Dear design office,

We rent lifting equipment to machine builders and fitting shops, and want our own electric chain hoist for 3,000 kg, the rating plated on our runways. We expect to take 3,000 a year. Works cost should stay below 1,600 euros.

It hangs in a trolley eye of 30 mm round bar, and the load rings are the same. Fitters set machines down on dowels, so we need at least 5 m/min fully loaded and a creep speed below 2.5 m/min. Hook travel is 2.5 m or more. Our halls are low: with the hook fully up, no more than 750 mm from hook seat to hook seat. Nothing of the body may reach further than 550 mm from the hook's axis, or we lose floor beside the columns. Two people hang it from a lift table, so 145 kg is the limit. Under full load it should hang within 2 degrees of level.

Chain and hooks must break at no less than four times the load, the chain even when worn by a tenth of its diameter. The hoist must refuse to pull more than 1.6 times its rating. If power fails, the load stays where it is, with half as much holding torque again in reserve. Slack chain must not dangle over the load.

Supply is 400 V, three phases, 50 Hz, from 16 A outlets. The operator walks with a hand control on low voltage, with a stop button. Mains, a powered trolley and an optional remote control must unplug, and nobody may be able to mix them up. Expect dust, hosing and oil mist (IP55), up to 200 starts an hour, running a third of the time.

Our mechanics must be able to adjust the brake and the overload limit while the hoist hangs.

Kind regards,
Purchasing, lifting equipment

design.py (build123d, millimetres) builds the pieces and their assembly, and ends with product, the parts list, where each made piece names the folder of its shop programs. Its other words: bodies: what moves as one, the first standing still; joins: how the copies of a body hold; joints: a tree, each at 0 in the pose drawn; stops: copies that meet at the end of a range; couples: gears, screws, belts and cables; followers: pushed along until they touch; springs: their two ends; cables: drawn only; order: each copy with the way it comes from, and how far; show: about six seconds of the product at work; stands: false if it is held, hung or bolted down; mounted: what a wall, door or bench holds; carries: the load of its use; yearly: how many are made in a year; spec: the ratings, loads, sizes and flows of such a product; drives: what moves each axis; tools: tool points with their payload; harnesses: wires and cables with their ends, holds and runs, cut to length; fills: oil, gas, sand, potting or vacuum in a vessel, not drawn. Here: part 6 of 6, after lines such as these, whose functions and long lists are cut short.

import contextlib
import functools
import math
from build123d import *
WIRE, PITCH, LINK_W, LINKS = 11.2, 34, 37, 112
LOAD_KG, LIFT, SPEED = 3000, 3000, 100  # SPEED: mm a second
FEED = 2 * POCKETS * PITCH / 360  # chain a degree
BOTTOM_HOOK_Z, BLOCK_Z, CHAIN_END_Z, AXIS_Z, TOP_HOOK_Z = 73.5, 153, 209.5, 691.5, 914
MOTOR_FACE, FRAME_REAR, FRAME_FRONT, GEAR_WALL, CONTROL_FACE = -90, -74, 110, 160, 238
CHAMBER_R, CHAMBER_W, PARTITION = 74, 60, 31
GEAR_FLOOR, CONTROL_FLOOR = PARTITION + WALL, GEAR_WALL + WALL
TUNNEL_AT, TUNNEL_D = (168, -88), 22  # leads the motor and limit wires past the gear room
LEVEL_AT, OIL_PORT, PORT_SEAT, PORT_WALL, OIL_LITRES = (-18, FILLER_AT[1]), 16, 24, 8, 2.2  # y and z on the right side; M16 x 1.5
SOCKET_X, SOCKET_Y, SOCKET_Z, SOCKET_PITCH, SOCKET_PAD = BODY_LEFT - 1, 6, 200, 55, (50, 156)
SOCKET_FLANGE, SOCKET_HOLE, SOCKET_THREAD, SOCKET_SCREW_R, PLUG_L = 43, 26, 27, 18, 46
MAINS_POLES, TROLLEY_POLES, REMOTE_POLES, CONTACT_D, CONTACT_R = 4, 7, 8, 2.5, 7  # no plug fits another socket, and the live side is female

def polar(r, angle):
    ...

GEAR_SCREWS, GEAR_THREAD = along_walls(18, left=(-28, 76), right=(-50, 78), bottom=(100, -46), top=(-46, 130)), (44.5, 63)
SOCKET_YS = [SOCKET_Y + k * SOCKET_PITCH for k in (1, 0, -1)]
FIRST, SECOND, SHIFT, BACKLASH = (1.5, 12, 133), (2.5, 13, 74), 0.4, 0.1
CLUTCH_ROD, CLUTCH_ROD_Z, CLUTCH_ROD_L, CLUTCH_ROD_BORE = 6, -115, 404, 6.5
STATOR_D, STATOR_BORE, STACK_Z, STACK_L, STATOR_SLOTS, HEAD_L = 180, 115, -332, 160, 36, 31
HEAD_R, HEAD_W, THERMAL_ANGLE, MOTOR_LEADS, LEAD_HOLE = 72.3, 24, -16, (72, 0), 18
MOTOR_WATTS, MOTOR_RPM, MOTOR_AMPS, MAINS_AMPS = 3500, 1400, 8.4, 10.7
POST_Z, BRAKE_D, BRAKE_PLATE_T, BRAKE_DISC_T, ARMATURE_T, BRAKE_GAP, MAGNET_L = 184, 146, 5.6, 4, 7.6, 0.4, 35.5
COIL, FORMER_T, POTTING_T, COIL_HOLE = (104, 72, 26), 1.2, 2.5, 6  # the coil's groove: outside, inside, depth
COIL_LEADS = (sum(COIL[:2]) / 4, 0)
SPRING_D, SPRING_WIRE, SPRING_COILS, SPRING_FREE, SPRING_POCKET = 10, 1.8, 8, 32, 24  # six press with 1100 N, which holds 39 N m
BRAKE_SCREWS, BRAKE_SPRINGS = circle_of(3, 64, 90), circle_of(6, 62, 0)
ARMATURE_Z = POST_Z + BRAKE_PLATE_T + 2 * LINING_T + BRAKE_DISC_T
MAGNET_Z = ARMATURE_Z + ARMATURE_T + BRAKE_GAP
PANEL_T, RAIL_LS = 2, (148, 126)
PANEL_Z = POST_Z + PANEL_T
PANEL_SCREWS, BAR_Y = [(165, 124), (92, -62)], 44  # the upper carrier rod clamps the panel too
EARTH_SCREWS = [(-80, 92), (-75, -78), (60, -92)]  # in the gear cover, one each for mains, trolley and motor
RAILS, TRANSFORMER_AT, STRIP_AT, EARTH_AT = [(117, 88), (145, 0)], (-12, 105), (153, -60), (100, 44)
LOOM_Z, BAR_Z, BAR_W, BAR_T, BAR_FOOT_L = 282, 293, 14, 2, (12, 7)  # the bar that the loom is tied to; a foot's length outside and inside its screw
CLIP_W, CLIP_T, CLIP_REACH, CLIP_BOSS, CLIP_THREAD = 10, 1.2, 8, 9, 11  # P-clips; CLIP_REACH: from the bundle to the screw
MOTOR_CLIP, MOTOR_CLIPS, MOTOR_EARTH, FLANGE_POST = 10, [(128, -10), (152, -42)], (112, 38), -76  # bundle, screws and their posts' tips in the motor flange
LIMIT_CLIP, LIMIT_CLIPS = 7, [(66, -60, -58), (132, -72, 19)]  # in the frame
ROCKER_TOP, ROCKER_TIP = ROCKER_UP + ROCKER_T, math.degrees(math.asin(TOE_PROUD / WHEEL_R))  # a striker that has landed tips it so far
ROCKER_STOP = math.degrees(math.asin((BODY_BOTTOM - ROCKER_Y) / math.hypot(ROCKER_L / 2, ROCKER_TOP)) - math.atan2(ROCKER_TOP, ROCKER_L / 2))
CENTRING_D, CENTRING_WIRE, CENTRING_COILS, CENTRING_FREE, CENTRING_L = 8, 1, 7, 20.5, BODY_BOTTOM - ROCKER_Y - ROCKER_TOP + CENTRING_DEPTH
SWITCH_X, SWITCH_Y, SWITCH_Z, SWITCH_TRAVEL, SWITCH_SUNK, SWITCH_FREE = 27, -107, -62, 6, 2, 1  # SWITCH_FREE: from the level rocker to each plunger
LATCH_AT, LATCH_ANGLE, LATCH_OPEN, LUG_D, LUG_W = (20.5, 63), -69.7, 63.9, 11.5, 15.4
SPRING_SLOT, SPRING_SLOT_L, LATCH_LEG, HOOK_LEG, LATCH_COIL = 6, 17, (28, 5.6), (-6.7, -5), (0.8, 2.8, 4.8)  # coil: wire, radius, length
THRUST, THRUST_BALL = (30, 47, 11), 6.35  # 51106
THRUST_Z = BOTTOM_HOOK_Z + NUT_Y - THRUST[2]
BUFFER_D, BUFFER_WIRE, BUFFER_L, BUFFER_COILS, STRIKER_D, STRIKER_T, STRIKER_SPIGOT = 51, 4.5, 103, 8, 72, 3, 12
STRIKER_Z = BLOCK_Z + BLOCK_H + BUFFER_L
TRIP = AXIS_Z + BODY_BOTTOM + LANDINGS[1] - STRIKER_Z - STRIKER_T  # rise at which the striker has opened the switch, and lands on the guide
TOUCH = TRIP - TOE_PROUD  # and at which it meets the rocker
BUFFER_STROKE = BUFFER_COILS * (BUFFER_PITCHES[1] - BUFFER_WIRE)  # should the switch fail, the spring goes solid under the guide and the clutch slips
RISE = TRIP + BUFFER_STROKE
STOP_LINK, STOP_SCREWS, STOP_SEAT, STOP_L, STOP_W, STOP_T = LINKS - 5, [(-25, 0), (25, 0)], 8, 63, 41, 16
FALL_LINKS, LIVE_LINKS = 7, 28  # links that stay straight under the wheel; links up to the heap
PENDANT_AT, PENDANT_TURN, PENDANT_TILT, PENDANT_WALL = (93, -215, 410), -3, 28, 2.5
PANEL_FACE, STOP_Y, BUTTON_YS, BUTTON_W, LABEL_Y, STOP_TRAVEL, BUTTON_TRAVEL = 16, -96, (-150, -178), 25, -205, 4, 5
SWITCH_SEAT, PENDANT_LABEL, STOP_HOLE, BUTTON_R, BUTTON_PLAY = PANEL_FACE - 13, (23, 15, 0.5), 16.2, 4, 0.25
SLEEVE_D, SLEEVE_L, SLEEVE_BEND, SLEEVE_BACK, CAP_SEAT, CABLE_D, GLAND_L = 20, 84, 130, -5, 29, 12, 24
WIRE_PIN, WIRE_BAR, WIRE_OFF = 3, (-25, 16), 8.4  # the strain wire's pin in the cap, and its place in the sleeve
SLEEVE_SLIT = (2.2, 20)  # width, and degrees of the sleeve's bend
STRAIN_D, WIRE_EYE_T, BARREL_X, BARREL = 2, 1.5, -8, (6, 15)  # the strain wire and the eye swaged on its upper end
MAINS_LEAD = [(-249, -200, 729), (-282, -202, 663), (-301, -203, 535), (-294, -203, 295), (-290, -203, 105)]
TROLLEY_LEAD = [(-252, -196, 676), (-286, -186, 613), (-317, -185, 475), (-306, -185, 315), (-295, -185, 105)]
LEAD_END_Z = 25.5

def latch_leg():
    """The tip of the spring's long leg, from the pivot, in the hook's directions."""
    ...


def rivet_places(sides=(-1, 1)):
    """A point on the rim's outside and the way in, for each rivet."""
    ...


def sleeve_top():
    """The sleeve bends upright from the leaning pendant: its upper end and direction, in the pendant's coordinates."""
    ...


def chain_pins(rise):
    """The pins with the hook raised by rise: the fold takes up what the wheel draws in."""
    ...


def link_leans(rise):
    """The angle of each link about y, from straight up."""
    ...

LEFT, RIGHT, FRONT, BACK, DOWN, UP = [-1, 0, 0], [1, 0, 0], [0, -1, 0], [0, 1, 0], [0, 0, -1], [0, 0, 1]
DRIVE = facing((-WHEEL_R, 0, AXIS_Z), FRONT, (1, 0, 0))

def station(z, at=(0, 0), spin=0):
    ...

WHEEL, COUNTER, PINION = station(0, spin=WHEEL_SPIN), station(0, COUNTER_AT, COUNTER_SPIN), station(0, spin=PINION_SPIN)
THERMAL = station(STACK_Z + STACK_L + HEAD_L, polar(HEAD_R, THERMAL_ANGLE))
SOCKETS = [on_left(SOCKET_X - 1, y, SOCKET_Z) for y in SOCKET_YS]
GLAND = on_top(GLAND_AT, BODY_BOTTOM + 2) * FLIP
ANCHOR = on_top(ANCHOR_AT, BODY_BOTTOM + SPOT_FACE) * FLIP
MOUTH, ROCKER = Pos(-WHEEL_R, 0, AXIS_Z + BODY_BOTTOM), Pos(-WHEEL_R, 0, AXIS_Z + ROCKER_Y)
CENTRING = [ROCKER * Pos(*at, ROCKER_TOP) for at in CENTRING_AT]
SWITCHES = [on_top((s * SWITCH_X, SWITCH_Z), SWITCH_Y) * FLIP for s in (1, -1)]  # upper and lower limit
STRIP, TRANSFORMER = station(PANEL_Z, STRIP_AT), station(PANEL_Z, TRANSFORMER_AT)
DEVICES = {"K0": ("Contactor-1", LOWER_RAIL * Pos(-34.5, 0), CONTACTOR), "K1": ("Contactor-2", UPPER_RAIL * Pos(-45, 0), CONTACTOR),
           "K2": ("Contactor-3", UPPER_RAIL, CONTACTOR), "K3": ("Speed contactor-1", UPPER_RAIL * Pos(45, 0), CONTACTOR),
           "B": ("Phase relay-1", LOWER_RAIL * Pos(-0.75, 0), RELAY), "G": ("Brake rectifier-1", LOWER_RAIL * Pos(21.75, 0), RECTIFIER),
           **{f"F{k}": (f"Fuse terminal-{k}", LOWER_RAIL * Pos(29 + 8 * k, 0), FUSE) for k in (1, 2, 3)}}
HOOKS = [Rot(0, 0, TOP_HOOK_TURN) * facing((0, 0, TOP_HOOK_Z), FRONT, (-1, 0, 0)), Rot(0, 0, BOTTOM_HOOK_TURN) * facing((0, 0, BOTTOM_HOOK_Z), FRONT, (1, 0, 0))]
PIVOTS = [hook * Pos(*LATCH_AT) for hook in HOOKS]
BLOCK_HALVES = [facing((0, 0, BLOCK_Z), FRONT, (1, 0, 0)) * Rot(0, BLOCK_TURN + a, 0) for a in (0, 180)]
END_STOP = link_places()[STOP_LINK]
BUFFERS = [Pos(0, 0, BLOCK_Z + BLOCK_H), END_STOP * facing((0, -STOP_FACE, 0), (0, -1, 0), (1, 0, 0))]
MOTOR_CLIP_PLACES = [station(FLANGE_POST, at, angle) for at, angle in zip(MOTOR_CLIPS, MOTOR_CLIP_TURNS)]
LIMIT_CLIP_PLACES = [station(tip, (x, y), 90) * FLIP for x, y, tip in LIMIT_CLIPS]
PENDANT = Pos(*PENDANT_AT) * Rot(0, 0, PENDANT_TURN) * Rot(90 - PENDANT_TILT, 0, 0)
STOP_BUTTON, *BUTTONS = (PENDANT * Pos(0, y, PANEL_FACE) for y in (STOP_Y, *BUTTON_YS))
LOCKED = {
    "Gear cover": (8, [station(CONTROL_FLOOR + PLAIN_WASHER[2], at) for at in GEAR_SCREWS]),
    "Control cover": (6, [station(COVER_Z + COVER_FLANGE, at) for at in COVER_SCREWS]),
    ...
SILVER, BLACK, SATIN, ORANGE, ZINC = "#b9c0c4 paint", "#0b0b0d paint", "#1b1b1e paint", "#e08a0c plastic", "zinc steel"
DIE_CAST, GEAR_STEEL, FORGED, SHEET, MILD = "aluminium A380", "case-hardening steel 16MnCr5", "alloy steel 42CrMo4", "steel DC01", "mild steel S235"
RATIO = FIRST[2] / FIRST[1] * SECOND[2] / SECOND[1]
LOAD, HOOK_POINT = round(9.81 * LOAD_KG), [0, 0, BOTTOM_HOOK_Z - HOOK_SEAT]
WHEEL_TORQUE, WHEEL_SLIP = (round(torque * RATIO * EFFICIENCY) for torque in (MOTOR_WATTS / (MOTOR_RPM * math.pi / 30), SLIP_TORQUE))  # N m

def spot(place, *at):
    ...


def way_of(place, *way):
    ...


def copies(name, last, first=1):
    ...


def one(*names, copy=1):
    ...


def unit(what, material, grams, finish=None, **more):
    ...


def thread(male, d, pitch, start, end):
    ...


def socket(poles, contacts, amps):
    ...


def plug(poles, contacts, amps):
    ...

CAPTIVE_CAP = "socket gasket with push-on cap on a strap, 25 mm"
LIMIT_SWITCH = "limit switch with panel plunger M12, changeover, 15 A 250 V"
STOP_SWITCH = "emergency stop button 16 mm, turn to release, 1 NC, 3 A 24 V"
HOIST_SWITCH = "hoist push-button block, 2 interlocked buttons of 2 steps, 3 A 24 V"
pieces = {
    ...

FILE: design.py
    **{f"{use} lead clip": unit(f"P-clip for a cable of {d} mm, M4", "PA6", d / 10, "black plastic") for use, d in (("Motor", MOTOR_CLIP), ("Limit", LIMIT_CLIP))},
    **{f"{name} washer": unit(f"spring lock washer M{d}, DIN 7980", "spring steel", round(d ** 2 / 60, 1), ZINC) for name, (d, _) in LOCKED.items()},
    "Nut pin": unit("slotted spring pin ISO 8752 6 x 40, heavy duty, 26.04 kN", "spring steel", 5.3, "blackened steel"),
    "Core plug": unit("sealing cap DIN 443, 16", SHEET, 3, ZINC),
    "Earth lock washer": unit("spring lock washer M4, DIN 127 B, 4.1 x 7.6 x 0.9", "spring steel", 0.2, ZINC),
    "Bag rivet": unit("semi-tubular rivet 5 x 10", MILD, 1.9, ZINC, set=True),
    "Bag washer": unit("large washer ISO 7093 M5, 5.3 x 15 x 1.2", MILD, 1.5, "blackened steel"),
    "Drive rivet": unit("grooved drive stud ISO 8746 2.5 x 5", MILD, 0.3, ZINC),
    **{f"{row} rail": unit(f"DIN rail EN 60715 35 x 7.5, {length} long", "galvanised steel DX51D", round(0.35 * length)) for row, length in zip(("Upper", "Lower"), RAIL_LS)},
    "Rail stop": unit("end clamp 6 mm for DIN rail, clip-on", "PA6", 7, "grey plastic"),
    "Contactor": unit("contactor 4-pole with 1 break contact, 16 A 400 V AC-3, coil 24 V", "PA6-GF30", 240, "grey plastic"),
    "Speed contactor": unit("contactor 4-pole, 2 make and 2 break, 16 A 400 V AC-3, coil 24 V", "PA6-GF30", 240, "grey plastic"),
    "Phase relay": unit("phase sequence relay 400 V, 1 changeover", "PA6-GF30", 90, "grey plastic"),
    "Brake rectifier": unit("half-wave brake rectifier 400 V to 180 V, 1 A, with terminals for DC-side switching", "PA6-GF30", 60, "black plastic"),
    "Fuse terminal": unit("fuse terminal 500 V with fuse 5 x 20", "PA6", 18, "grey plastic"),
    "Transformer": unit("control transformer 400 V to 24 V, 50 VA", "electrical steel M400-50A", 1000),
    "Terminal strip": unit("terminal strip 12-way 2.5 mm2 450 V", "PA6", 28, "white plastic"),
    "Mains socket": socket(MAINS_POLES, "male", 20), "Trolley socket": socket(TROLLEY_POLES, "female", 10), "Remote socket": socket(REMOTE_POLES, "female", 10),
    "Mains plug": plug(MAINS_POLES, "female", 20), "Trolley plug": plug(TROLLEY_POLES, "male", 10),
    "Hanging cap": unit("socket gasket with captive cap, 25 mm", "rubber", 7, "black rubber"),
    "Socket gasket": unit(CAPTIVE_CAP, "rubber", 1.2, "black rubber"),
    "Dust cap": unit(CAPTIVE_CAP, "rubber", 6, "#303034 rubber"),
    "Bridge plug": unit(f"keyed bridging insert for socket 25 mm of {REMOTE_POLES} contacts, 2 linked pins", "PA6", 2.5, "black plastic"),
    "Wire eye": unit("swaged eye terminal for 2 mm wire rope, M5, angled", "stainless steel 304", 2, "bright steel"),
    "Gland": unit("cable gland M20 x 1.5, IP68", "PA6", 10, "black plastic", threads=thread(True, 20, 1.5, [0, 0, 0], [0, 0, -8])),
    "Limit switch": unit(LIMIT_SWITCH, "bakelite", 42, "black plastic", threads=thread(True, 12, 1, [0, 0, 10.5], [0, 0, 0])),
    "Limit plunger": unit(LIMIT_SWITCH, "stainless steel 304", 4),
    "Switch nut": unit("panel nut M12 x 1", "brass C360", 1.7, "chrome", threads=thread(False, 12, 1, [0, 0, 0], [0, 0, 2.5])),
    "Stop button": unit(STOP_SWITCH, "PA6", 10, "black plastic", threads=thread(True, 16, 1, [0, 0, -9.5], [0, 0, -0.5])),
    "Stop button nut": unit(STOP_SWITCH, "PA6", 1.5, "grey plastic", threads=thread(False, 16, 1, [0, 0, 0], [0, 0, 4])),
    "Stop mushroom": unit(STOP_SWITCH, "PC", 6, "#a8242c plastic"),
    "Button switch": unit(HOIST_SWITCH, "PA6", 55, "black plastic"),
    "Button": unit(HOIST_SWITCH, "PC", 5, "black plastic"),
}

LIVE = range(FALL_LINKS + 1, LIVE_LINKS + 2)  # every link that hangs free, down to where the chain lies on the heap
SIDES = {1: "top", 2: "bottom"}
bodies = {
    "frame": ["Centre frame-1"],
    "wheel": one("Chain wheel", "Load gear", "Load gear washer", "Load gear circlip", "Rear pinion seal", "Inner ring 6210", "Inner ring 4210 2RS"),
    "countershaft": one("Countershaft", "First gear", "Inner ring 6305", "Inner ring 6205") + copies("Gear key", 2),
    "pinion shaft": one("Pinion shaft", "Inner ring 6004 2RS", "Inner ring 6302", "Pinion circlip", "Clutch hub", "Clutch key", "Clutch circlip", "Clutch plate",
                        "Pressure ring", "Pressure cup", "Cup nut", "Clutch rod", "Clutch spring", "Clutch nut", "Brake hub", "Brake disc")
    + [copy for name in ("Clutch lining", "Spring seat", "Brake circlip", "Brake lining") for copy in copies(name, 2)],
    "rotor": one("Rotor shaft", "Rotor core", "Rotor cage", "Fan", "Fan circlip", "Clutch drum", "Drum key", "Drum circlip", "Inner ring 6206 2RS", "Inner ring 6205 2RS"),
    "armature": ["Brake armature-1"],
    "block": copies("Block half", 2) + copies("Block screw", 2) + copies("Block nut", 2) + one("Thrust housing washer", "Buffer spring")
    + copies("Chain link", FALL_LINKS),
    "bottom hook": one("Hook", "Hook nut", "Nut pin", "Latch spring", copy=2) + ["Thrust shaft washer-1"],
    "ball cage": ["Thrust balls-1"],
    "striker": ["Striker-1"], "tail striker": ["Tail striker-1"],
    "rocker": ["Limit rocker-1"],
    **{f"{side} latch": one("Latch", "Latch rivet", copy=k) for k, side in SIDES.items()},
    **{f"{side} limit": [f"Limit plunger-{k}"] for k, side in SIDES.items()},
    "stop button": ["Stop mushroom-1"], "up button": ["Button-1"], "down button": ["Button-2"],
    **{f"link {k}": [f"Chain link-{k}"] for k in LIVE},
}

joins = [
    ["Stator core-1", "Motor case-1", "press"], ["Thermal switch-1", "Stator winding-1", "glue"], ["Rotor seal-1", "End shield-1", "press"],
    *[[copy, other, "glue"] for copy in copies("Slot liner", STATOR_SLOTS) for other in one("Stator core", "Stator winding")],  # varnish
    *[[copy, "Stator winding-1", "glue"] for copy in copies("Slot wedge", STATOR_SLOTS)],
    ["Rotor core-1", "Rotor shaft-1", "press"], ["Rotor cage-1", "Rotor core-1", "overmould"],
    *[[copy, "Motor case-1", "press"] for copy in copies("Stator pin", 2)], ["First gear-1", "Countershaft-1", "press"],
    *[[f"Inner ring {kind}-1", f"{name}-1", "press"] for name, kinds in (("Rotor shaft", ("6205 2RS", "6206 2RS")), ("Pinion shaft", ("6004 2RS", 6302)),
                                                                      ("Countershaft", (6205, 6305)), ("Chain wheel", ("4210 2RS", 6210))) for kind in kinds],
    ["Outer ring 4210 2RS-1", "Bearing holder-1", "press"], ["Outer ring 6206 2RS-1", "Motor flange-1", "press"],
    ["Outer ring 6210-1", "Centre frame-1", "press"], ["Outer ring 6305-1", "Centre frame-1", "press"], ["End cap-1", "Centre frame-1", "press"],
    ["Wheel seal-1", "Centre frame-1", "press"], ["Rear pinion seal-1", "Chain wheel-1", "press"], ["Front pinion seal-1", "Gear cover-1", "press"],
    *[[f"Clutch lining-{k}", "Clutch plate-1", "glue"] for k in SIDES],
    *[[f"Brake lining-{k}", "Brake disc-1", "glue"] for k in SIDES],
    ["Brake coil-1", "Coil former-1", "glue"], ["Coil potting-1", "Coil former-1", "glue"], ["Coil potting-1", "Brake magnet-1", "glue"],
    ["Wire pin-1", "Pendant cap-1", "press"], ["Dust cap-1", "Remote socket-1", "press"], ["Cover gasket-1", "Control cover-1", "glue"],
    *[[copy, "Bag-1", "sew"] for copy in one("Bag side", "Bag floor", "Bag hem")], ["Bag floor-1", "Bag side-1", "sew"],
    *[[f"{name}-{k}", "Centre frame-1", "press"] for name in ("Cover dowel", "Flange dowel", "Core plug") for k in SIDES],
    *[[f"Guide dowel-{k}", "Guide half-1", "press"] for k in SIDES],
    *[[f"Drive rivet-{k}", "Motor case-1", "press"] for k in SIDES],
    *[[f"Nut pin-{k}", f"Hook-{k}", "press"] for k in SIDES],
    ["Rating plate-1", "Control cover-1", "glue"], ["Warning label-1", "Control cover-1", "glue"], ["Pendant label-1", "Pendant front-1", "glue"],
    *[[f"Rail stop-{k}", "Upper rail-1" if k < 3 else "Lower rail-1", "clamp"] for k in range(1, 5)],
    ["Outer rim-1", "Inner rim-1", "weld"], ["Bag lug-1", "Inner rim-1", "weld"],
    *[[f"Chain link-{k}", f"Chain link-{k + 1}", "linked"] for k in (*range(1, FALL_LINKS), *range(LIVE.stop, LINKS))],
]


def joint(kind, body, place, axis=(0, 0, 1), on="frame", name=None, **more):
    return {"name": name or body, "type": kind, "on": on, "moves": body, "at": spot(place), "axis": way_of(place, *axis), **more}


def pin_of(link_number):
    x, z = chain_pins(0)[link_number - 1]
    return Pos(x, 0, z)

joints = [
    joint("hinge", "wheel", DRIVE, range=[(RISE - LIFT) / FEED, RISE / FEED]),
    joint("hinge", "countershaft", COUNTER),
    joint("hinge", "pinion shaft", DRIVE),
    joint("hinge", "rotor", station(STACK_Z)),
    joint("slide", "armature", station(ARMATURE_Z), name="brake", range=[0, BRAKE_GAP]),
    joint("cord", "block", Pos(0, 0, AXIS_Z), DOWN, name="lift", range=[-RISE, LIFT - RISE]),
    joint("hinge", "bottom hook", Pos(0, 0, THRUST_Z), on="block", name="swivel"),
    joint("hinge", "ball cage", Pos(0, 0, THRUST_Z + THRUST[2] / 2), on="block"),
    joint("slide", "striker", Pos(0, 0, STRIKER_Z), DOWN, on="block", name="buffer", range=[0, BUFFER_STROKE]),
    joint("slide", "tail striker", BUFFERS[1] * Pos(0, 0, BUFFER_L), DOWN, name="tail buffer", range=[0, BUFFER_STROKE]),
    joint("hinge", "rocker", ROCKER, FRONT, range=[-ROCKER_STOP, ROCKER_STOP]),
    *[joint("slide", f"{side} limit", SWITCHES[k - 1], DOWN, range=[0, SWITCH_TRAVEL]) for k, side in SIDES.items()],
    joint("hinge", "top latch", PIVOTS[0], DOWN, range=[0, LATCH_OPEN]),
    joint("hinge", "bottom latch", PIVOTS[1], DOWN, on="bottom hook", range=[0, LATCH_OPEN]),
    joint("slide", "stop button", STOP_BUTTON, DOWN, range=[0, STOP_TRAVEL]),
    *[joint("slide", f"{way} button", place, DOWN, range=[0, BUTTON_TRAVEL]) for way, place in zip(("up", "down"), BUTTONS)],
    *[joint("hinge", f"link {k}", pin_of(k), BACK, on=f"link {k - 1}" if k - 1 in LIVE else "block", range=[-120, 120], slack=True, limp=True) for k in LIVE],
]

springs = [
    *[{"copy": f"Brake spring-{k}", "from": ["frame", spot(station(MAGNET_Z + SPRING_POCKET, at))], "to": ["armature", spot(station(MAGNET_Z - BRAKE_GAP, at))]}
      for k, at in enumerate(BRAKE_SPRINGS, 1)],
    *[{"copy": f"Buffer spring-{k}", "from": [on, spot(BUFFERS[k - 1])], "to": [body, spot(BUFFERS[k - 1], 0, 0, BUFFER_L)]}
      for k, on, body in ((1, "block", "striker"), (2, "frame", "tail striker"))],
    *[{"copy": f"Rocker spring-{k}", "from": ["frame", spot(place, 0, 0, CENTRING_L)], "to": ["rocker", spot(place)]} for k, place in enumerate(CENTRING, 1)],
    *[{"copy": f"Latch spring-{k}", "from": [on, spot(PIVOTS[k - 1], *HOOK_LEG, LATCH_COIL[2] / 2)], "to": [f"{SIDES[k]} latch", spot(PIVOTS[k - 1], *latch_leg(), -LATCH_COIL[2] / 2)]}
      for k, on in ((1, "frame"), (2, "bottom hook"))],
]


def put(names, way=None, travel=None, **more):
    return {"put": [names] if isinstance(names, str) else names, **({"from": way, "travel": travel} if way else {}), **more}


def group(name, steps, way=None, travel=None, **more):
    return [{"group": name, "steps": steps}, put(f"@{name}", way, travel, **more)]


def screwed(name, way=None, travel=None, **more):
    return [put(copies(f"{name} {kind}", len(LOCKED[name][1])), way, travel, **more) for kind in ("washer", "screw")]


def in_bag(name, place, *moves):
    """A piece that comes down past the hanger, and then onto the chain's tail."""
    return put(name, path=[*(way_of(place, *move) for move in moves), [0, 0, 150]])


def bearing(kind):
    return one(f"Inner ring {kind}", f"Outer ring {kind}")


def latch_steps(k):
    place = PIVOTS[k - 1]
    return [put(f"Hook-{k}"), put(f"Latch spring-{k}", way_of(place, 1, 0, 0), 15), put(f"Latch-{k}", way_of(place, 1, 2, 0), 40),
            put(f"Latch rivet-{k}", way_of(place, *UP), 30)]


def lined(name, carrier):
    return [put(f"{carrier}-1"), put(f"{name}-1", FRONT, 10), put(f"{name}-2", BACK, 10)]


KEY_WAY, FACE, BEHIND, ALONG = way_of(PINION, *RIGHT), way_of(PENDANT, *UP), way_of(PENDANT, *DOWN), way_of(PENDANT, 0, 1, 0)
BLOCK_WAYS = [way_of(place, *UP) for place in BLOCK_HALVES]
order = [
    put("Centre frame-1"), put(copies("Core plug", 2), FRONT, 70),
    put(bearing(6210), FRONT, 80), put("Bore circlip-1", FRONT, 60), put("Wheel seal-1", BACK, 120), put(bearing(6305), FRONT, 80),
    put(copies("Cover dowel", 2), FRONT, 15), put(copies("Flange dowel", 2), BACK, 15),
    *[put(one("Limit switch", "Limit plunger", copy=k), path=[[0, 0, 15], [0, 40, 0]]) for k in SIDES], put(copies("Switch nut", 2), DOWN, 15),
    *group("chain guide", [put("Guide half-1"), put(copies("Guide dowel", 2), BACK, 12), put("Guide half-2", BACK, 12)], DOWN, 200),
    *group("chain wheel", [put("Chain wheel-1"), put("Rear pinion seal-1", BACK, 12), put(bearing("4210 2RS"), BACK, 25)], BACK, 200),
    put("Pinion shaft-1", FRONT, 240), put("Pinion circlip-1", BACK, 55),
    *group("holder", [put("Bearing holder-1"), put(bearing("6004 2RS"), FRONT, 45)], BACK, 100), *screwed("Holder", BACK, 50),
    put("Load gear-1", FRONT, 160), put("Load gear washer-1", FRONT, 110), put("Load gear circlip-1", FRONT, 110),
    *group("countershaft", [put("Countershaft-1"), put("Gear key-1", way_of(COUNTER, *RIGHT), 12), put("Gear key-2", way_of(COUNTER, *LEFT), 12),
                            put("First gear-1", FRONT, 65), put(bearing(6205), FRONT, 20)], FRONT, 180),
    put("End cap-1", BACK, 115), put("Gear gasket-1", FRONT, 110),
    *group("gear cover", [put("Gear cover-1"), put(bearing(6302), BACK, 60)], FRONT, 110), put("Front pinion seal-1", FRONT, 70),
    put(copies("Plain washer", len(GEAR_SCREWS)), FRONT, 80), *screwed("Gear cover", FRONT, 200),
    put(one("Sealing ring", "Blanking ring"), UP, 10), put(["Filler plug-1", "Blanking screw-1"], UP, 20),
    put("Sealing ring-2", DOWN, 10), put("Drain plug-1", DOWN, 20), put("Sealing ring-3", RIGHT, 10), put("Level plug-1", RIGHT, 20),
    *group("lower guide", [put("Lower guide-1"), put("Stripper-1", UP, 10), put(copies("Stripper screw", 2), DOWN, 30)], DOWN, 110),
    put(copies("Guide screw", 8), DOWN, 30),
    put(copies("Limit lead clip", 2), BACK, 100), put(copies("Clip screw", 4, 3), BACK, 105),

    put("Clutch key-1", path=[way_of(PINION, 4, 0, 0), [0, 35, 0]]),
    *group("clutch", [put("Clutch hub-1"), *group("clutch plate", lined("Clutch lining", "Clutch plate"), BACK, 25), put("Pressure ring-1", BACK, 15)], BACK, 40),
    put("Clutch circlip-1", BACK, 10),
    *group("clutch rod", [put("Clutch rod-1"), put("Pressure cup-1", BACK, 25), put("Cup nut-1", BACK, 10)], BACK, CLUTCH_ROD_L),
    put("Flange gasket-1", BACK, 50),
    *group("motor", [
        put("Motor case-1"), put("Motor plate-1", LEFT, 10), put(copies("Drive rivet", 2), LEFT, 10), put(copies("Stator pin", 2), RIGHT, 25),
        *group("stator", [put("Stator core-1"), put(copies("Slot liner", STATOR_SLOTS), BACK, 170), put("Stator winding-1", in_place="wound"),
                          put(copies("Slot wedge", STATOR_SLOTS), BACK, 205), put("Thermal switch-1", FRONT, 10)], BACK, 215),
        put("Motor flange-1", FRONT, 75), *screwed("Motor", FRONT, 40), put("Grommet-1", FRONT, 25),
        put(copies("Motor lead clip", 2), FRONT, 15), put(copies("Clip screw", 2), FRONT, 20), *screwed("Motor earth", FRONT, 20),
        *group("rotor", [put("Rotor core-1"), put("Rotor cage-1", BACK, 170), put("Rotor shaft-1", FRONT, 260),
                         put(bearing("6206 2RS"), FRONT, 45), put(bearing("6205 2RS"), BACK, 55), put("Drum key-1", KEY_WAY, 10)], BACK, 260),
        *group("end shield", [put("End shield-1"), put("Rotor seal-1", FRONT, 60), put("Wave washer-1", FRONT, 55)], BACK, 85), put("Fan-1", BACK, 30), put("Fan circlip-1", BACK, 25),
        put("Fan cowl-1", BACK, 100), *screwed("Cowl", BACK, 130), put("Clutch drum-1", FRONT, 75), put("Drum circlip-1", FRONT, 60)], BACK, 60),
    put(copies("Flange screw", 4), BACK, 40),
    *group("top hook", [*latch_steps(1), put("Yoke-1", DOWN, 55), put("Hook nut-1", DOWN, 45), put("Nut pin-1", way_of(HOOKS[0], *UP), 50)], UP, 60),
    put(copies("Suspension pin", 2), BACK, 145), put("Keeper gasket-1", BACK, 20), put("Pin keeper-1", BACK, 20), *screwed("Keeper", BACK, 30),

    put("Brake circlip-1", FRONT, 105), put("Brake hub-1", FRONT, 105), put("Brake circlip-2", FRONT, 80),
    put("Brake plate-1", FRONT, 105), *group("brake disc", lined("Brake lining", "Brake disc"), FRONT, 100),
    *group("magnet", [put("Brake magnet-1"), *group("coil", [put("Coil former-1"), put("Brake coil-1", in_place="wound")], BACK, 30),
                      put("Coil potting-1", in_place="poured"), put(copies("Brake spring", 6), BACK, 30), put("Brake armature-1", BACK, 10),
                      put(copies("Brake sleeve", 3), BACK, 25)], FRONT, 100), *screwed("Brake", FRONT, 80),
    put("Spring seat-1", FRONT, 80), put("Clutch spring-1", FRONT, 80), put("Spring seat-2", FRONT, 40), put("Clutch nut-1", FRONT, 30),
    *group("panel", [
        put("Panel-1"), put("Earth stud-1", BACK, 15), put(one("Upper rail", "Lower rail", "Transformer", "Terminal strip"), FRONT, 10),
        put([*copies("Rail screw", 4), *copies("Transformer screw", 4), *copies("Strip screw", 2)], FRONT, 80),
        *[put(device, RIGHT, 150) for device, _, _ in DEVICES.values()],
        put(["Rail stop-1", "Rail stop-3"], LEFT, 8), put(["Rail stop-2", "Rail stop-4"], RIGHT, 8)], FRONT, 80),
    *screwed("Panel", FRONT, 100), put(copies("Carrier rod", 2), FRONT, 110),
    put([*copies("Hanging cap", 2), "Socket gasket-1"], LEFT, 10), put(one("Mains socket", "Trolley socket", "Remote socket"), LEFT, 65),
    put(copies("Socket screw", 9), LEFT, 55),
    put("Earth lock washer-1", FRONT, 30), put("Earth nut-1", FRONT, 30), *screwed("Earth", FRONT, 70),
    put("Loom bar-1", FRONT, 100), *screwed("Bar", path=[[0, -70, 0], [0, 0, BAR_W], [0, -60, 0]]),
    put(one("Mains plug", "Trolley plug", "Bridge plug"), LEFT, 45), put("Dust cap-1", LEFT, 20),
    put(one("Gland", "Wire eye"), DOWN, 15), put("Anchor screw-1", DOWN, 30),
    *group("pendant", [
        put("Pendant front-1"), put("Pendant label-1", FACE, 15), put(one("Stop button", "Stop mushroom"), FACE, 40), put("Stop button nut-1", BEHIND, 35),
        put("Button seal-1", BEHIND, 40), put(["Button switch-1", *copies("Button", 2)], BEHIND, 35), put(copies("Switch screw", 2), BEHIND, 30),
        put("Lid gasket-1", BEHIND, 20), put("Pendant back-1", BEHIND, 20), put(copies("Case screw", 4), BEHIND, 45), put("Cap gasket-1", ALONG, 10),
        *group("pendant cap", [put("Pendant cap-1"), put("Wire pin-1", way_of(PENDANT, *RIGHT), 30), put("Cable sleeve-1", ALONG, 10)], ALONG, 45), put(copies("Cap screw", 2), ALONG, 40)], DOWN, 50),
    *group("control cover", [put("Control cover-1"), put("Rating plate-1", FRONT, 10), put("Warning label-1", LEFT, 10),
                             put("Balance weight-1", BACK, 110), *screwed("Weight", BACK, 115), put("Cover gasket-1", BACK, 10)], FRONT, 105),
    *screwed("Control cover", FRONT, 135),

    *group("rocker", [put("Limit rocker-1"), put(copies("Rocker spring", 2), UP, 10)], DOWN, 45),
    put("Bag bracket-1", LEFT, 60), *screwed("Bracket", DOWN, 75),
    put("Bag hanger-1", DOWN, 25), put("Hanger bolt-1", FRONT, 60), put("Hanger nut-1", BACK, 15),
    *group("bag", [put("Outer rim-1"), put("Inner rim-1", RIGHT, 10), put("Bag lug-1", RIGHT, 10),
                   *group("sack", [put("Bag-1"), put("Bag side-1", RIGHT, 20), put("Bag floor-1", DOWN, 20), put("Bag hem-1", UP, 30)], DOWN, 30),
                   *[put(f"Bag washer-{k}", list(way), 10) for k, (_, way) in enumerate(rivet_places(), 1)],
                   *[put(f"Bag rivet-{k}", [-v for v in way], 10) for k, (_, way) in enumerate(rivet_places(), 1)]], DOWN, 60),
    put("Rocker pin-1", FRONT, 65), put("Rocker circlip-1", BACK, 8),
    *[put(name, in_place="threaded") for name in copies("Chain link", STOP_LINK + 1, 2)],
    in_bag("Tail striker-1", BUFFERS[1], (0, 0, -170), (65, 0, 0)), in_bag("Buffer spring-2", BUFFERS[1], (0, 0, -155), (65, 0, 0)),
    *[put(name, in_place="threaded") for name in copies("Chain link", LINKS, STOP_LINK + 2)],
    *[in_bag(f"Stop half-{k}", END_STOP, (0, 0, aside), (0, 30, 0), (65, 0, 0), (0, 0, -aside)) for k, aside in ((1, 22), (2, -22))],
    put(copies("Stop screw", 2), way_of(END_STOP, *UP), 30), put(copies("Stop nut", 2), way_of(END_STOP, *DOWN), 12),
    put("Bag rod-1", FRONT, 250), put("Rod nut-1", FRONT, 15), put("Rod nut-2", BACK, 15),
    put("Striker-1", DOWN, 145), put("Buffer spring-1", DOWN, 140), put("Chain link-1", in_place="threaded"),
    *group("bottom hook", [*latch_steps(2), put(one("Thrust housing washer", "Thrust balls", "Thrust shaft washer"), UP, 35),
                           put("Hook nut-2", UP, 25), put("Nut pin-2", way_of(HOOKS[1], *UP), 45), put("Block half-2", BLOCK_WAYS[1], 30)], BLOCK_WAYS[1], 40),
    put("Block half-1", BLOCK_WAYS[0], 30),
    *[put(f"{name}-{k}", way, 45) for name in ("Block screw", "Block nut") for k, way in enumerate(BLOCK_WAYS, 1)],
]


def raised(rise):
    """The joints' values with the hook raised by rise."""
    now, drawn = link_leans(rise), link_leans(0)
    bends = {f"link {k}": round(now[k - 1] - now[k - 2] - drawn[k - 1] + drawn[k - 2], 2) for k in LIVE}
    return {"wheel": round(rise / FEED, 3), "rocker": round(ROCKER_TIP * max(rise - TOUCH, 0) / (TRIP - TOUCH), 2), **bends}


def hoisting(rises):
    return [{"move": raised(b), "seconds": round(abs(b - a) / SPEED, 3), "steady": True} for a, b in zip(rises, rises[1:])]


RISES = [TOUCH * k / 38 for k in range(39)] + [TRIP]
show = [
    {"move": {"bottom latch": LATCH_OPEN, "swivel": 50}, "seconds": 0.6}, {"move": {"bottom latch": 0, "swivel": 115}, "seconds": 0.5},
    {"move": {"up button": BUTTON_TRAVEL, "brake": BRAKE_GAP}, "seconds": 0.2}, *hoisting(RISES), {"move": {"up button": 0, "brake": 0}, "seconds": 0.3},
    {"move": {"down button": BUTTON_TRAVEL, "brake": BRAKE_GAP}, "seconds": 0.2}, *hoisting(RISES[::-1]),
    {"move": {"down button": 0, "brake": 0, "swivel": 0, "stop button": STOP_TRAVEL}, "seconds": 0.6}, {"move": {"stop button": 0}, "seconds": 0.2},
]


# Wiring

def within(*at):
    return spot(DRIVE, *at)


def terminals(tag, side):
    """The row of screw terminals on a device's upper (1) or lower (-1) side; the pins count from the left."""
    copy, place, (width, height, depth, poles) = DEVICES[tag]
    pins = {str(k + 1): spot(place, (k + 0.5) * width / poles - width / 2, side * height / 2, 0.7 * depth - 4.5) for k in range(poles)}
    return {"on": copy, "by": "screw", "at": spot(place, 0, side * height / 2, 0.7 * depth - 4.5), "out": [0, 0, side], "pins": pins}


def row_end(copy, by, at, out, row, pitch, **more):
    return {"on": copy, "by": by, "at": at, "out": out, "row": row, "pitch": pitch, **more}


def dressed(a, b, *points, **more):
    return {"via": [a, 0, *(within(*at) for at in points), b], "dressed": True, **more}


def wrapped(*run):
    return dressed(*run, cover="spiral")


def riser(end, fork):
    """From a row of terminals forward to the loom, which lies before the devices."""
    x, y, z = (DRIVE.inverse() * Pos(*BODY_ENDS[end]["at"])).position
    y += (13.5 if end.startswith("K") else 10) * BODY_ENDS[end]["out"][2]
    return dressed(end, fork, (x, y, z + 15), (x, y, LOOM_Z - 16))


def chained(net, size, amps, *pins):
    return [[net, a, b, size, amps] for a, b in zip(pins, pins[1:])]


def lead(name, k, length, points, kind, cores, boot=0):
    """boot: the length of a shrunk sleeve behind the plug."""
    runs = [{"via": ["plug", boot, "boot"], "cover": "shrink"}] * bool(boot) + [["boot" if boot else "plug", length - boot, *map(list, points), "end"]]
    return {"name": f"{name} lead", "runs": runs, "holds": {"boot": {"at": spot(SOCKETS[k], 0, -boot / 5, PLUG_L - 1.6 + boot), "along": [-0.92, 0, -0.39]}} if boot else {},
            "ends": {"plug": {"on": f"{name} socket-1", "drawn": f"{name} plug-1", "by": f"M23 {len(cores)}", "at": spot(SOCKETS[k], 0, 0, PLUG_L - 1), "out": LEFT,
                              "keyed": "by its number of contacts"},
                     "end": {"by": "open", "at": [*points[-1][:2], LEAD_END_Z], "out": UP}},
            "cables": [{"kind": kind, "d": CABLE_D, "from": "plug", "to": "end", "cores": [[net, str(n), str(n), *rest] for n, (net, *rest) in enumerate(cores, 1)]}]}


def strip_end(side, first, last, **more):
    """These ways of the terminal strip, on its upper (1) or lower (-1) side."""
    def mouth(way):
        return spot(STRIP, 8 * way - 52, side * 8.25, 3.4)

    pins = {str(way): mouth(way) for way in range(first, last + 1)}
    return {"on": "Terminal strip-1", "by": "screw", "at": mouth((first + last) / 2), "out": [0, 0, side], "pins": pins, **more}


def earth_ring(copy, d, at, z, out, **more):
    return {"on": copy, "by": f"ring M{d}", "at": within(*at, z), "out": out, "row": FRONT, **more}


def clipped(name, d, places):
    return {f"clip {k}": {"by": f"{name}-{k}", "at": spot(place, -d / 2 - CLIP_REACH, 0, d / 2 + CLIP_T), "along": way_of(place, 0, 1, 0)} for k, place in enumerate(places, 1)}


LIMIT_PLUG = within(168, -94, 232)
BODY_ENDS = {
    **{tag + name: terminals(tag, side) for tag in DEVICES for name, side in (("t", 1), ("b", -1)) if tag + name != "Gb"},
    **{name.lower(): row_end(f"{name} socket-1", "solder", spot(place, 0, 0, -17), RIGHT, UP, pitch)
       for name, place, pitch in zip(("Mains", "Trolley", "Remote"), SOCKETS, (5, 3.3, 2.8))},
    "T": row_end("Transformer-1", "screw", spot(TRANSFORMER, 0, -7, 68), DOWN, RIGHT, 10),
    "X": strip_end(1, 1, 7), "XM": strip_end(1, 8, 12),
    "earth": earth_ring("Earth stud-1", 4, EARTH_AT, PANEL_Z, RIGHT),
    "mains earth": earth_ring("Earth screw-1", 5, EARTH_SCREWS[0], POST_Z, DOWN),
    "trolley earth": earth_ring("Earth screw-2", 5, EARTH_SCREWS[1], POST_Z, UP),
    "limits": {"by": "Mini-Fit 2x2", "at": LIMIT_PLUG, "out": FRONT, "mates": "Limit lead.plug"},
}
FORKS = {"sockets": ((-86, 12, 250), FRONT), "left": ((0, BAR_Y, LOOM_Z), RIGHT), "middle": ((92, BAR_Y, LOOM_Z), RIGHT), "right": ((165, BAR_Y, LOOM_Z), RIGHT),
         "upper": ((117, 116, LOOM_Z + 8), UP), "lower": ((165, -44, LOOM_Z), DOWN)}
LOOM_TIES = {"tie 1": (-55, 9), "tie 2": (45, 10), "tie 3": (130, 12)}  # along the bar, and from it to the middle of the loom, which thickens
POWER, THIN, CONTROL, EARTH = "1.5 mm2 black 600 V", "0.75 mm2 black 600 V", "0.75 mm2 red 600 V", "1.5 mm2 green-yellow"
HOT_POWER, HOT_CONTROL = "1.5 mm2 black silicone 600 V", "0.75 mm2 red silicone 600 V"  # these end in the winding
PHASES = list(enumerate(("L1", "L2", "L3"), 1))
MOTOR_NETS = [("UF", "K3b.1", MOTOR_AMPS), ("VF", "K3b.2", MOTOR_AMPS), ("US", "K3t.3", MOTOR_AMPS), ("VS", "K3t.4", MOTOR_AMPS), ("W", "K2t.3", MOTOR_AMPS)]
LIMIT_NETS = [("UP", "X.3", "top.1"), ("UP FREE", "K2t.5", "top.2"), ("DOWN", "X.4", "bottom.1"), ("DOWN FREE", "K1t.5", "bottom.2")]
body_wiring = {
    "name": "Body wiring", "after": "Socket screw-1", "ends": BODY_ENDS,
    "holds": {**{name: {"at": within(*at), "along": along} for name, (at, along) in FORKS.items()},
              **{name: {"tie": "Loom bar-1", "at": within(x, BAR_Y, BAR_Z - off), "along": RIGHT, "after": "Bar screw-1"} for name, (x, off) in LOOM_TIES.items()}},
    "runs": [
        *[dressed(name, "sockets", (-88, y, SOCKET_Z + 16)) for name, y in zip(("mains", "trolley", "remote"), SOCKET_YS)],
        dressed("mains earth", "sockets", (-76, 66, 200), (-74, 40, 228)), dressed("trolley earth", "sockets", (-72, -54, 200), (-76, -30, 228)),
        wrapped("sockets", "tie 1", (-78, 32, LOOM_Z - 4)), wrapped("tie 1", "left"), dressed("T", "left"),
        wrapped("left", "tie 2"), wrapped("tie 2", "middle"), wrapped("middle", "tie 3"), wrapped("tie 3", "right"),
        dressed("earth", "middle", (128, 44, 200), (128, 44, 255)),
        wrapped("middle", "upper", (112, 75, LOOM_Z + 6)), wrapped("right", "lower", (178, 10, LOOM_Z)),
        *[riser(end, fork) for fork, ends in (("middle", "K0t K1b K2b"), ("right", "K3b Bt Gt F1t F2t F3t"), ("upper", "K1t K2t K3t"), ("lower", "K0b Bb F1b F2b F3b X XM"))
          for end in ends.split()],
        dressed("limits", "lower", (166, -86, 270)),
    ],
    # Pins of K0 to K2: 1 to 3 motor poles, 4 brake pole, 5 break contact, 6 coil. K3: 1 and 2 make, 3 and 4 break, 6 coil. The windings share the lead W.
    "wires": [
        *[w for n, net in PHASES for w in chained(net, POWER, MAINS_AMPS, f"mains.{n}", f"K0t.{n}") + chained(net, THIN, 0.2, f"K0t.{n}", f"Bt.{n}")],
        *[w for n, net in PHASES for w in chained(f"1{net}", POWER, MOTOR_AMPS, f"K0b.{n}", f"K1b.{n}", f"K2b.{n}") + chained(f"1{net}", POWER, 2, f"K0b.{n}", f"trolley.{n}")],
        *chained("U", POWER, MOTOR_AMPS, "K1t.1", "K2t.2", "K3t.1", "K3b.3"), *chained("V", POWER, MOTOR_AMPS, "K1t.2", "K2t.1", "K3t.2", "K3b.4"),
        *chained("W", POWER, MOTOR_AMPS, "K1t.3", "K2t.3"),
        *[[net, pin, f"XM.{n}", POWER, amps] for n, (net, pin, amps) in enumerate(MOTOR_NETS, 8)],
        *chained("U", THIN, 0.3, "K3b.3", "Gt.1"), *chained("V", THIN, 0.3, "K3b.4", "Gt.2"),
        *chained("DC", THIN, 0.3, "Gt.3", "K0t.4"), *chained("DC ON", THIN, 0.3, "K0b.4", "K1b.4", "K2b.4"), *chained("DC RUN", THIN, 0.3, "K1t.4", "K2t.4", "Gt.4"),
        *[w for n, net in PHASES[:2] for w in chained(net, THIN, 0.2, f"Bt.{n}", f"F{n}t.1") + chained(f"2{net}", THIN, 0.2, f"F{n}b.1", f"T.{n}")],
        *[w for net, *pins in (
            ("24V RAW", "T.3", "F3t.1"), ("24V", "F3b.1", "X.1"), ("READY", "X.2", "remote.1"), ("CLEAR", "remote.2", "X.6"), ("COOL", "X.7", "Bb.1"), ("ON", "Bb.2", "K0b.6"),
            ("UP COIL", "K2b.5", "K1b.6"), ("DOWN COIL", "K1b.5", "K2b.6"), ("UP", "X.3", "remote.3"), ("DOWN", "X.4", "remote.4"), ("FAST", "X.5", "K3b.6", "remote.5"),
            ("LEFT", "remote.6", "trolley.4"), ("RIGHT", "remote.7", "trolley.5"),
        ) for w in chained(net, CONTROL, 1, *pins)],
        *[[net, pin, f"limits.{n}", CONTROL, 1] for n, (net, pin, _) in enumerate(LIMIT_NETS, 1)],
        *chained("0V", "0.75 mm2 white 600 V", 1, "T.4", "K3t.6", "K2t.6", "K1t.6", "K0t.6", "trolley.6", "remote.8"),
        ["0V>PE", "T.4", "earth.1", EARTH], ["PE", "earth.1", "mains earth.1", EARTH],
        ["PE", "mains.4", "mains earth.1", EARTH], ["PE", "trolley.7", "trolley earth.1", EARTH],
    ],
}


def tunnel(dy):
    return [(TUNNEL_AT[0], TUNNEL_AT[1] + dy, z) for z in (PARTITION, FRAME_FRONT, CONTROL_FLOOR - 5)]


# The motor's lead is drawn through the tunnel as the motor goes on, and comes off the terminal strip with it.
motor_lead = {
    "name": "Motor lead", "after": "@motor",
    "ends": {"motor": row_end("Stator winding-1", "lead", within(*MOTOR_LEADS, STACK_Z + STACK_L + HEAD_L), FRONT, UP, 2),
             "thermal": row_end("Thermal switch-1", "lead", spot(THERMAL, 0, 0, 4.5), FRONT, RIGHT, 2.4),
             "flange": earth_ring("Motor earth screw-1", 5, MOTOR_EARTH, FLANGE_POST, DOWN, after="Grommet-1"),
             "X": strip_end(-1, 6, 12, after="Socket screw-1"), "earth": earth_ring("Earth screw-3", 5, EARTH_SCREWS[2], POST_Z, RIGHT, after="Socket screw-1")},
    "holds": {"stator": {"at": within(*MOTOR_LEADS, -102), "along": FRONT}, "dry": {"at": within(102, -10, -69), "along": RIGHT},
              **clipped("Motor lead clip", MOTOR_CLIP, MOTOR_CLIP_PLACES), "fork": {"at": within(TUNNEL_AT[0], TUNNEL_AT[1] + 3, CONTROL_FLOOR + 3), "along": FRONT}},
    "runs": [dressed("motor", "stator"), dressed("thermal", "stator"), dressed("stator", "dry", (*MOTOR_LEADS, -82)), dressed("flange", "dry"),
             dressed("dry", "clip 1"), dressed("clip 1", "clip 2"), dressed("clip 2", "fork", (164, -80, -45), *tunnel(3), cover="sleeve"),
             dressed("fork", "X"), dressed("fork", "earth", (150, -84, 178), (100, -82, 180))],
    "wires": [*[[net, f"motor.{n}", f"X.{n + 7}", HOT_POWER, amps] for n, (net, _, amps) in enumerate(MOTOR_NETS, 1)],
              ["CLEAR", "X.6", "thermal.1", HOT_CONTROL, 1], ["COOL", "thermal.2", "X.7", HOT_CONTROL, 1], ["PE", "flange.1", "earth.1", EARTH]],
}
limit_lead = {
    "name": "Limit lead", "after": "Clip screw-3",
    "ends": {**{side: row_end(f"Limit switch-{k}", "solder", spot(SWITCHES[k - 1], -14, 0, -24), UP, RIGHT, 10, after="Switch nut-1") for k, side in SIDES.items()},
             "plug": {"by": "Mini-Fit 2x2", "at": LIMIT_PLUG, "out": BACK, "mates": "Body wiring.limits"}},
    "holds": {"fork": {"at": within(40, -70, -63), "along": RIGHT}, **clipped("Limit lead clip", LIMIT_CLIP, LIMIT_CLIP_PLACES)},
    "runs": [dressed("top", "fork"), dressed("bottom", "fork", (-26, -66, -66), (8, -63, -67)), dressed("fork", "clip 1"),
             dressed("clip 1", "clip 2", (98, -77, -45), (106, -82, 5), cover="sleeve"), dressed("clip 2", "plug", *tunnel(-6), cover="sleeve")],
    "wires": [[net, pin, f"plug.{n}", CONTROL, 1] for n, (net, _, pin) in enumerate(LIMIT_NETS, 1)],
}
brake_leads = {
    "name": "Brake leads", "after": "Panel screw-1",
    "ends": {"coil": row_end("Brake coil-1", "lead", within(*COIL_LEADS, MAGNET_Z + COIL[2] - FORMER_T - 0.2), FRONT, UP, 2.2), "Gb": terminals("G", -1)},
    "runs": [dressed("coil", "Gb", (44, 0, 250), (60, -25, 260), (110, -66, 250), (155, -58, 228))],
    "wires": [["BRAKE+", "coil.1", "Gb.1", "0.5 mm2 red 600 V", 0.3], ["BRAKE-", "coil.2", "Gb.2", "0.5 mm2 blue 600 V", 0.3]],
}
SLEEVE_BEND_AT, SLEEVE_TOP, _ = sleeve_top()
PENDANT_CORES = [("24V", "brown", "stop.1"), ("READY", "grey", "stop.2"), ("UP", "black", "buttons.2"), ("DOWN", "white", "buttons.3"), ("FAST", "red", "buttons.4")]
pendant_lead = {
    "name": "Pendant lead", "after": "@pendant",
    "ends": {"X": strip_end(-1, 1, 5),
             "top": {"by": "strip", "at": spot(GLAND, 0, 0, -14), "along": UP},
             "foot": {"by": "strip", "at": spot(PENDANT, 0, -50, SLEEVE_BACK), "along": ALONG},
             "stop": row_end("Stop button-1", "solder", spot(STOP_BUTTON, 0, 0, -28), BEHIND, way_of(PENDANT, *RIGHT), 8, after="Switch screw-1"),
             "buttons": row_end("Button switch-1", "screw", spot(PENDANT, 0, sum(BUTTON_YS) / 2 + 30, SWITCH_SEAT - 13), ALONG, way_of(PENDANT, *RIGHT), 4,
                                after="Switch screw-1")},
    "holds": {"gland": {"by": "Gland-1", "at": spot(GLAND, 0, 0, 8), "along": DOWN},
              "sleeve": {"by": "Cable sleeve-1", "at": spot(PENDANT, 0, -2, SLEEVE_BACK), "along": ALONG},
              "fork": {"at": spot(PENDANT, 0, STOP_Y + 16, -14), "along": way_of(PENDANT, 0, 0.6, 0.8)}},
    "runs": [dressed("X", "top"), ["top", 22, "gland", 172, spot(PENDANT, *SLEEVE_TOP), spot(PENDANT, *SLEEVE_BEND_AT), "sleeve", 48, "foot"],
             dressed("foot", "fork"), *[{"via": ["fork", 0, spot(PENDANT, 0, STOP_Y + y, z), end], "dressed": True} for end, y, z in (("stop", 7, -21), ("buttons", -2, -29))]],
    "cables": [{"kind": "5x1 cable", "d": CABLE_D, "from": "top", "to": "foot", "cores": [[net, str(n), str(n), colour, 1] for n, (net, colour, _) in enumerate(PENDANT_CORES, 1)]}],
    "wires": [[net, a, b, f"1 mm2 {colour}", 1] for n, (net, colour, end) in enumerate(PENDANT_CORES, 1) for a, b in ((f"X.{n}", f"top.{n}"), (f"foot.{n}", end))]
    + [["READY", "stop.2", "buttons.1", "1 mm2 grey", 1]],
}
harnesses = [
    limit_lead, motor_lead, body_wiring, brake_leads, pendant_lead,
    lead("Mains", 0, 766, MAINS_LEAD, "4x1.5 cable", [("L1", "brown", MAINS_AMPS), ("L2", "black", MAINS_AMPS), ("L3", "grey", MAINS_AMPS), ("PE", "green-yellow")]),
    lead("Trolley", 1, 718, TROLLEY_LEAD, "7x1.5 cable",
         [("1L1", "brown", 2), ("1L2", "black", 2), ("1L3", "grey", 2), ("LEFT", "red", 0.3), ("RIGHT", "violet", 0.3), ("0V", "white", 0.3), ("PE", "green-yellow")], 20),
]
WIRE_SIDE = Vector(0, *polar(WIRE_OFF, PENDANT_TILT + 90))
WIRE_EXIT = Vector(0, 0, SLEEVE_BACK + SLEEVE_BEND) + Vector(0, *polar(SLEEVE_BEND - WIRE_OFF, SLEEVE_SLIT[1] - 90))
LOOP_R, (LOOP_Y, LOOP_Z) = (WIRE_PIN + STRAIN_D) / 2, WIRE_BAR
WIRE_LOOP = [((1, 6, 12), (0.3, -1, 0.3)), ((2, -8, LOOP_Z), (0, -1, 0.3)), ((2, LOOP_Y, LOOP_Z + LOOP_R), (0, -1, 0)), ((1, LOOP_Y - LOOP_R, LOOP_Z), DOWN),
             ((0, LOOP_Y, LOOP_Z - LOOP_R), (0, 1, 0)), ((0, 0, 12), (0, 1, -0.15)), (WIRE_EXIT, (0, *polar(1, SLEEVE_SLIT[1])))]  # its spliced eye round the pin, and on through the slit
strain_wire = [*((spot(PENDANT, *at), way_of(PENDANT, *way)) for at, way in WIRE_LOOP),
               (spot(PENDANT, *(SLEEVE_BEND_AT + WIRE_SIDE)), UP), (spot(PENDANT, *(SLEEVE_TOP + WIRE_SIDE)), UP), (spot(GLAND, -9, 0, 45), UP),
               (spot(ANCHOR, BARREL_X, 0, BARREL[1] - 1), UP)]

product = {
    "name": "Electric chain hoist, 3 t",
    "yearly": 3000,
    "stands": False,
    "mounted": ["Hook-1"],

    "pieces": pieces,
    "bodies": bodies,
    "joins": joins,
    "joints": joints,
    "couples": [
        {"follows": "lift", "drive": "wheel", "ratio": -FEED, "drum": "Chain wheel-1"},
        {"follows": "countershaft", "drive": "wheel", "ratio": -SECOND[2] / SECOND[1], "between": ["Countershaft-1", "Load gear-1"]},
        {"follows": "pinion shaft", "drive": "countershaft", "ratio": -FIRST[2] / FIRST[1], "between": ["Pinion shaft-1", "First gear-1"]},
        {"follows": "rotor", "drive": "pinion shaft", "ratio": 1, "between": ["Clutch drum-1", "Clutch plate-1"]},
    ],
    "stops": [
        {"joint": "brake", "at": 0, "between": ["Brake armature-1", "Brake lining-1"]},
        {"joint": "brake", "at": BRAKE_GAP, "between": ["Brake armature-1", "Brake magnet-1"]},
        *[{"joint": "rocker", "at": at, "between": ["Limit rocker-1", "Lower guide-1"]} for at in (-ROCKER_STOP, ROCKER_STOP)],
        *[{"joint": f"{side} latch", "at": at, "between": [f"Latch-{k}", f"Hook-{k}"]} for k, side in SIDES.items() for at in (0, LATCH_OPEN)],
    ],
    "followers": [{"joint": f"{side} limit", "between": [f"Limit plunger-{k}", "Limit rocker-1"], "toward": -1} for k, side in SIDES.items()],
    "springs": springs,
    "drives": [
        {"joint": "wheel", "by": ["Stator winding-1", "Rotor core-1"], "rated": WHEEL_TORQUE, "peak": WHEEL_SLIP, "speed": round(6 * MOTOR_RPM / RATIO), "brake": True},
        {"joint": "brake", "by": ["Brake coil-1", "Brake armature-1"], "rated": 1500, "peak": 1500, "speed": 10},
    ],
    "tools": [{"on": "Hook-2", "at": HOOK_POINT, "payload_kg": LOAD_KG}],
    "carries": [{"on": ["Hook-2"], "newtons": LOAD}],
    "fills": [{"in": "Centre frame-1", "of": "mineral oil", "litres": OIL_LITRES}],
    # Supplies: 400 V, three phases, 10.7 A with a trolley, from the upper plug; 24 V, 2 A, earthed, from the transformer; 180 V DC, 0.3 A from the rectifier.
    # Motor: main, up or down, and speed contactor, by the motor lead; its thermal switch lies in the main coil's circuit.
    # Brake: rectifier on two motor phases, by the coil's leads; the main and the up or down contactor break its direct current.
    # Limit switches: in the up and down coils' circuits, by the limit lead. Buttons: up, down and speed coils, by the pendant lead.
    # Stop buttons of the pendant and of a remote control on the lower socket: in series in the main coil's circuit.
    # Trolley: fed by the middle plug, and steered from the remote control.
    "harnesses": harnesses,
    "cables": [{"d": STRAIN_D, "finish": "black plastic", "through": [["frame", at, way] for at, way in strain_wire]}],
    "order": order,
    "show": show,
    "spec": {
        "size": [None, 805, None], "grams": 116000,
        "volts": 400, "watts": MOTOR_WATTS, "ip": 55,
        "work": [{"drive": "wheel", "by": "motor", "out": "lift", "travel": LIFT, "newtons": LOAD, "rated": 1000 * WHEEL_TORQUE}],
        "loads": [{"on": "Hook-2", "newtons": LOAD, "way": DOWN, "at": HOOK_POINT}],
        "mates": [["Chain wheel-1", "shaft seat 6210"], ["Centre frame-1", "housing seat 6210"], ["Bearing holder-1", "housing seat 6210"],
                  ["Pinion shaft-1", "shaft seat 6004"], ["Countershaft-1", "shaft seat 6205"], ["Gear cover-1", "housing seat 6205"],
                  ["Rotor shaft-1", "shaft seat 6206"], ["Motor flange-1", "housing seat 6206"], ["End shield-1", "housing seat 6205"],
                  ["Countershaft-1", "keyed shaft 28"], ["First gear-1", "keyed hub 28"], ["Clutch hub-1", "keyed hub 20"],
                  ["Clutch drum-1", "keyed hub 25"], ["Pendant front-1", "16 hole", spot(STOP_BUTTON), FACE]],
    },
}
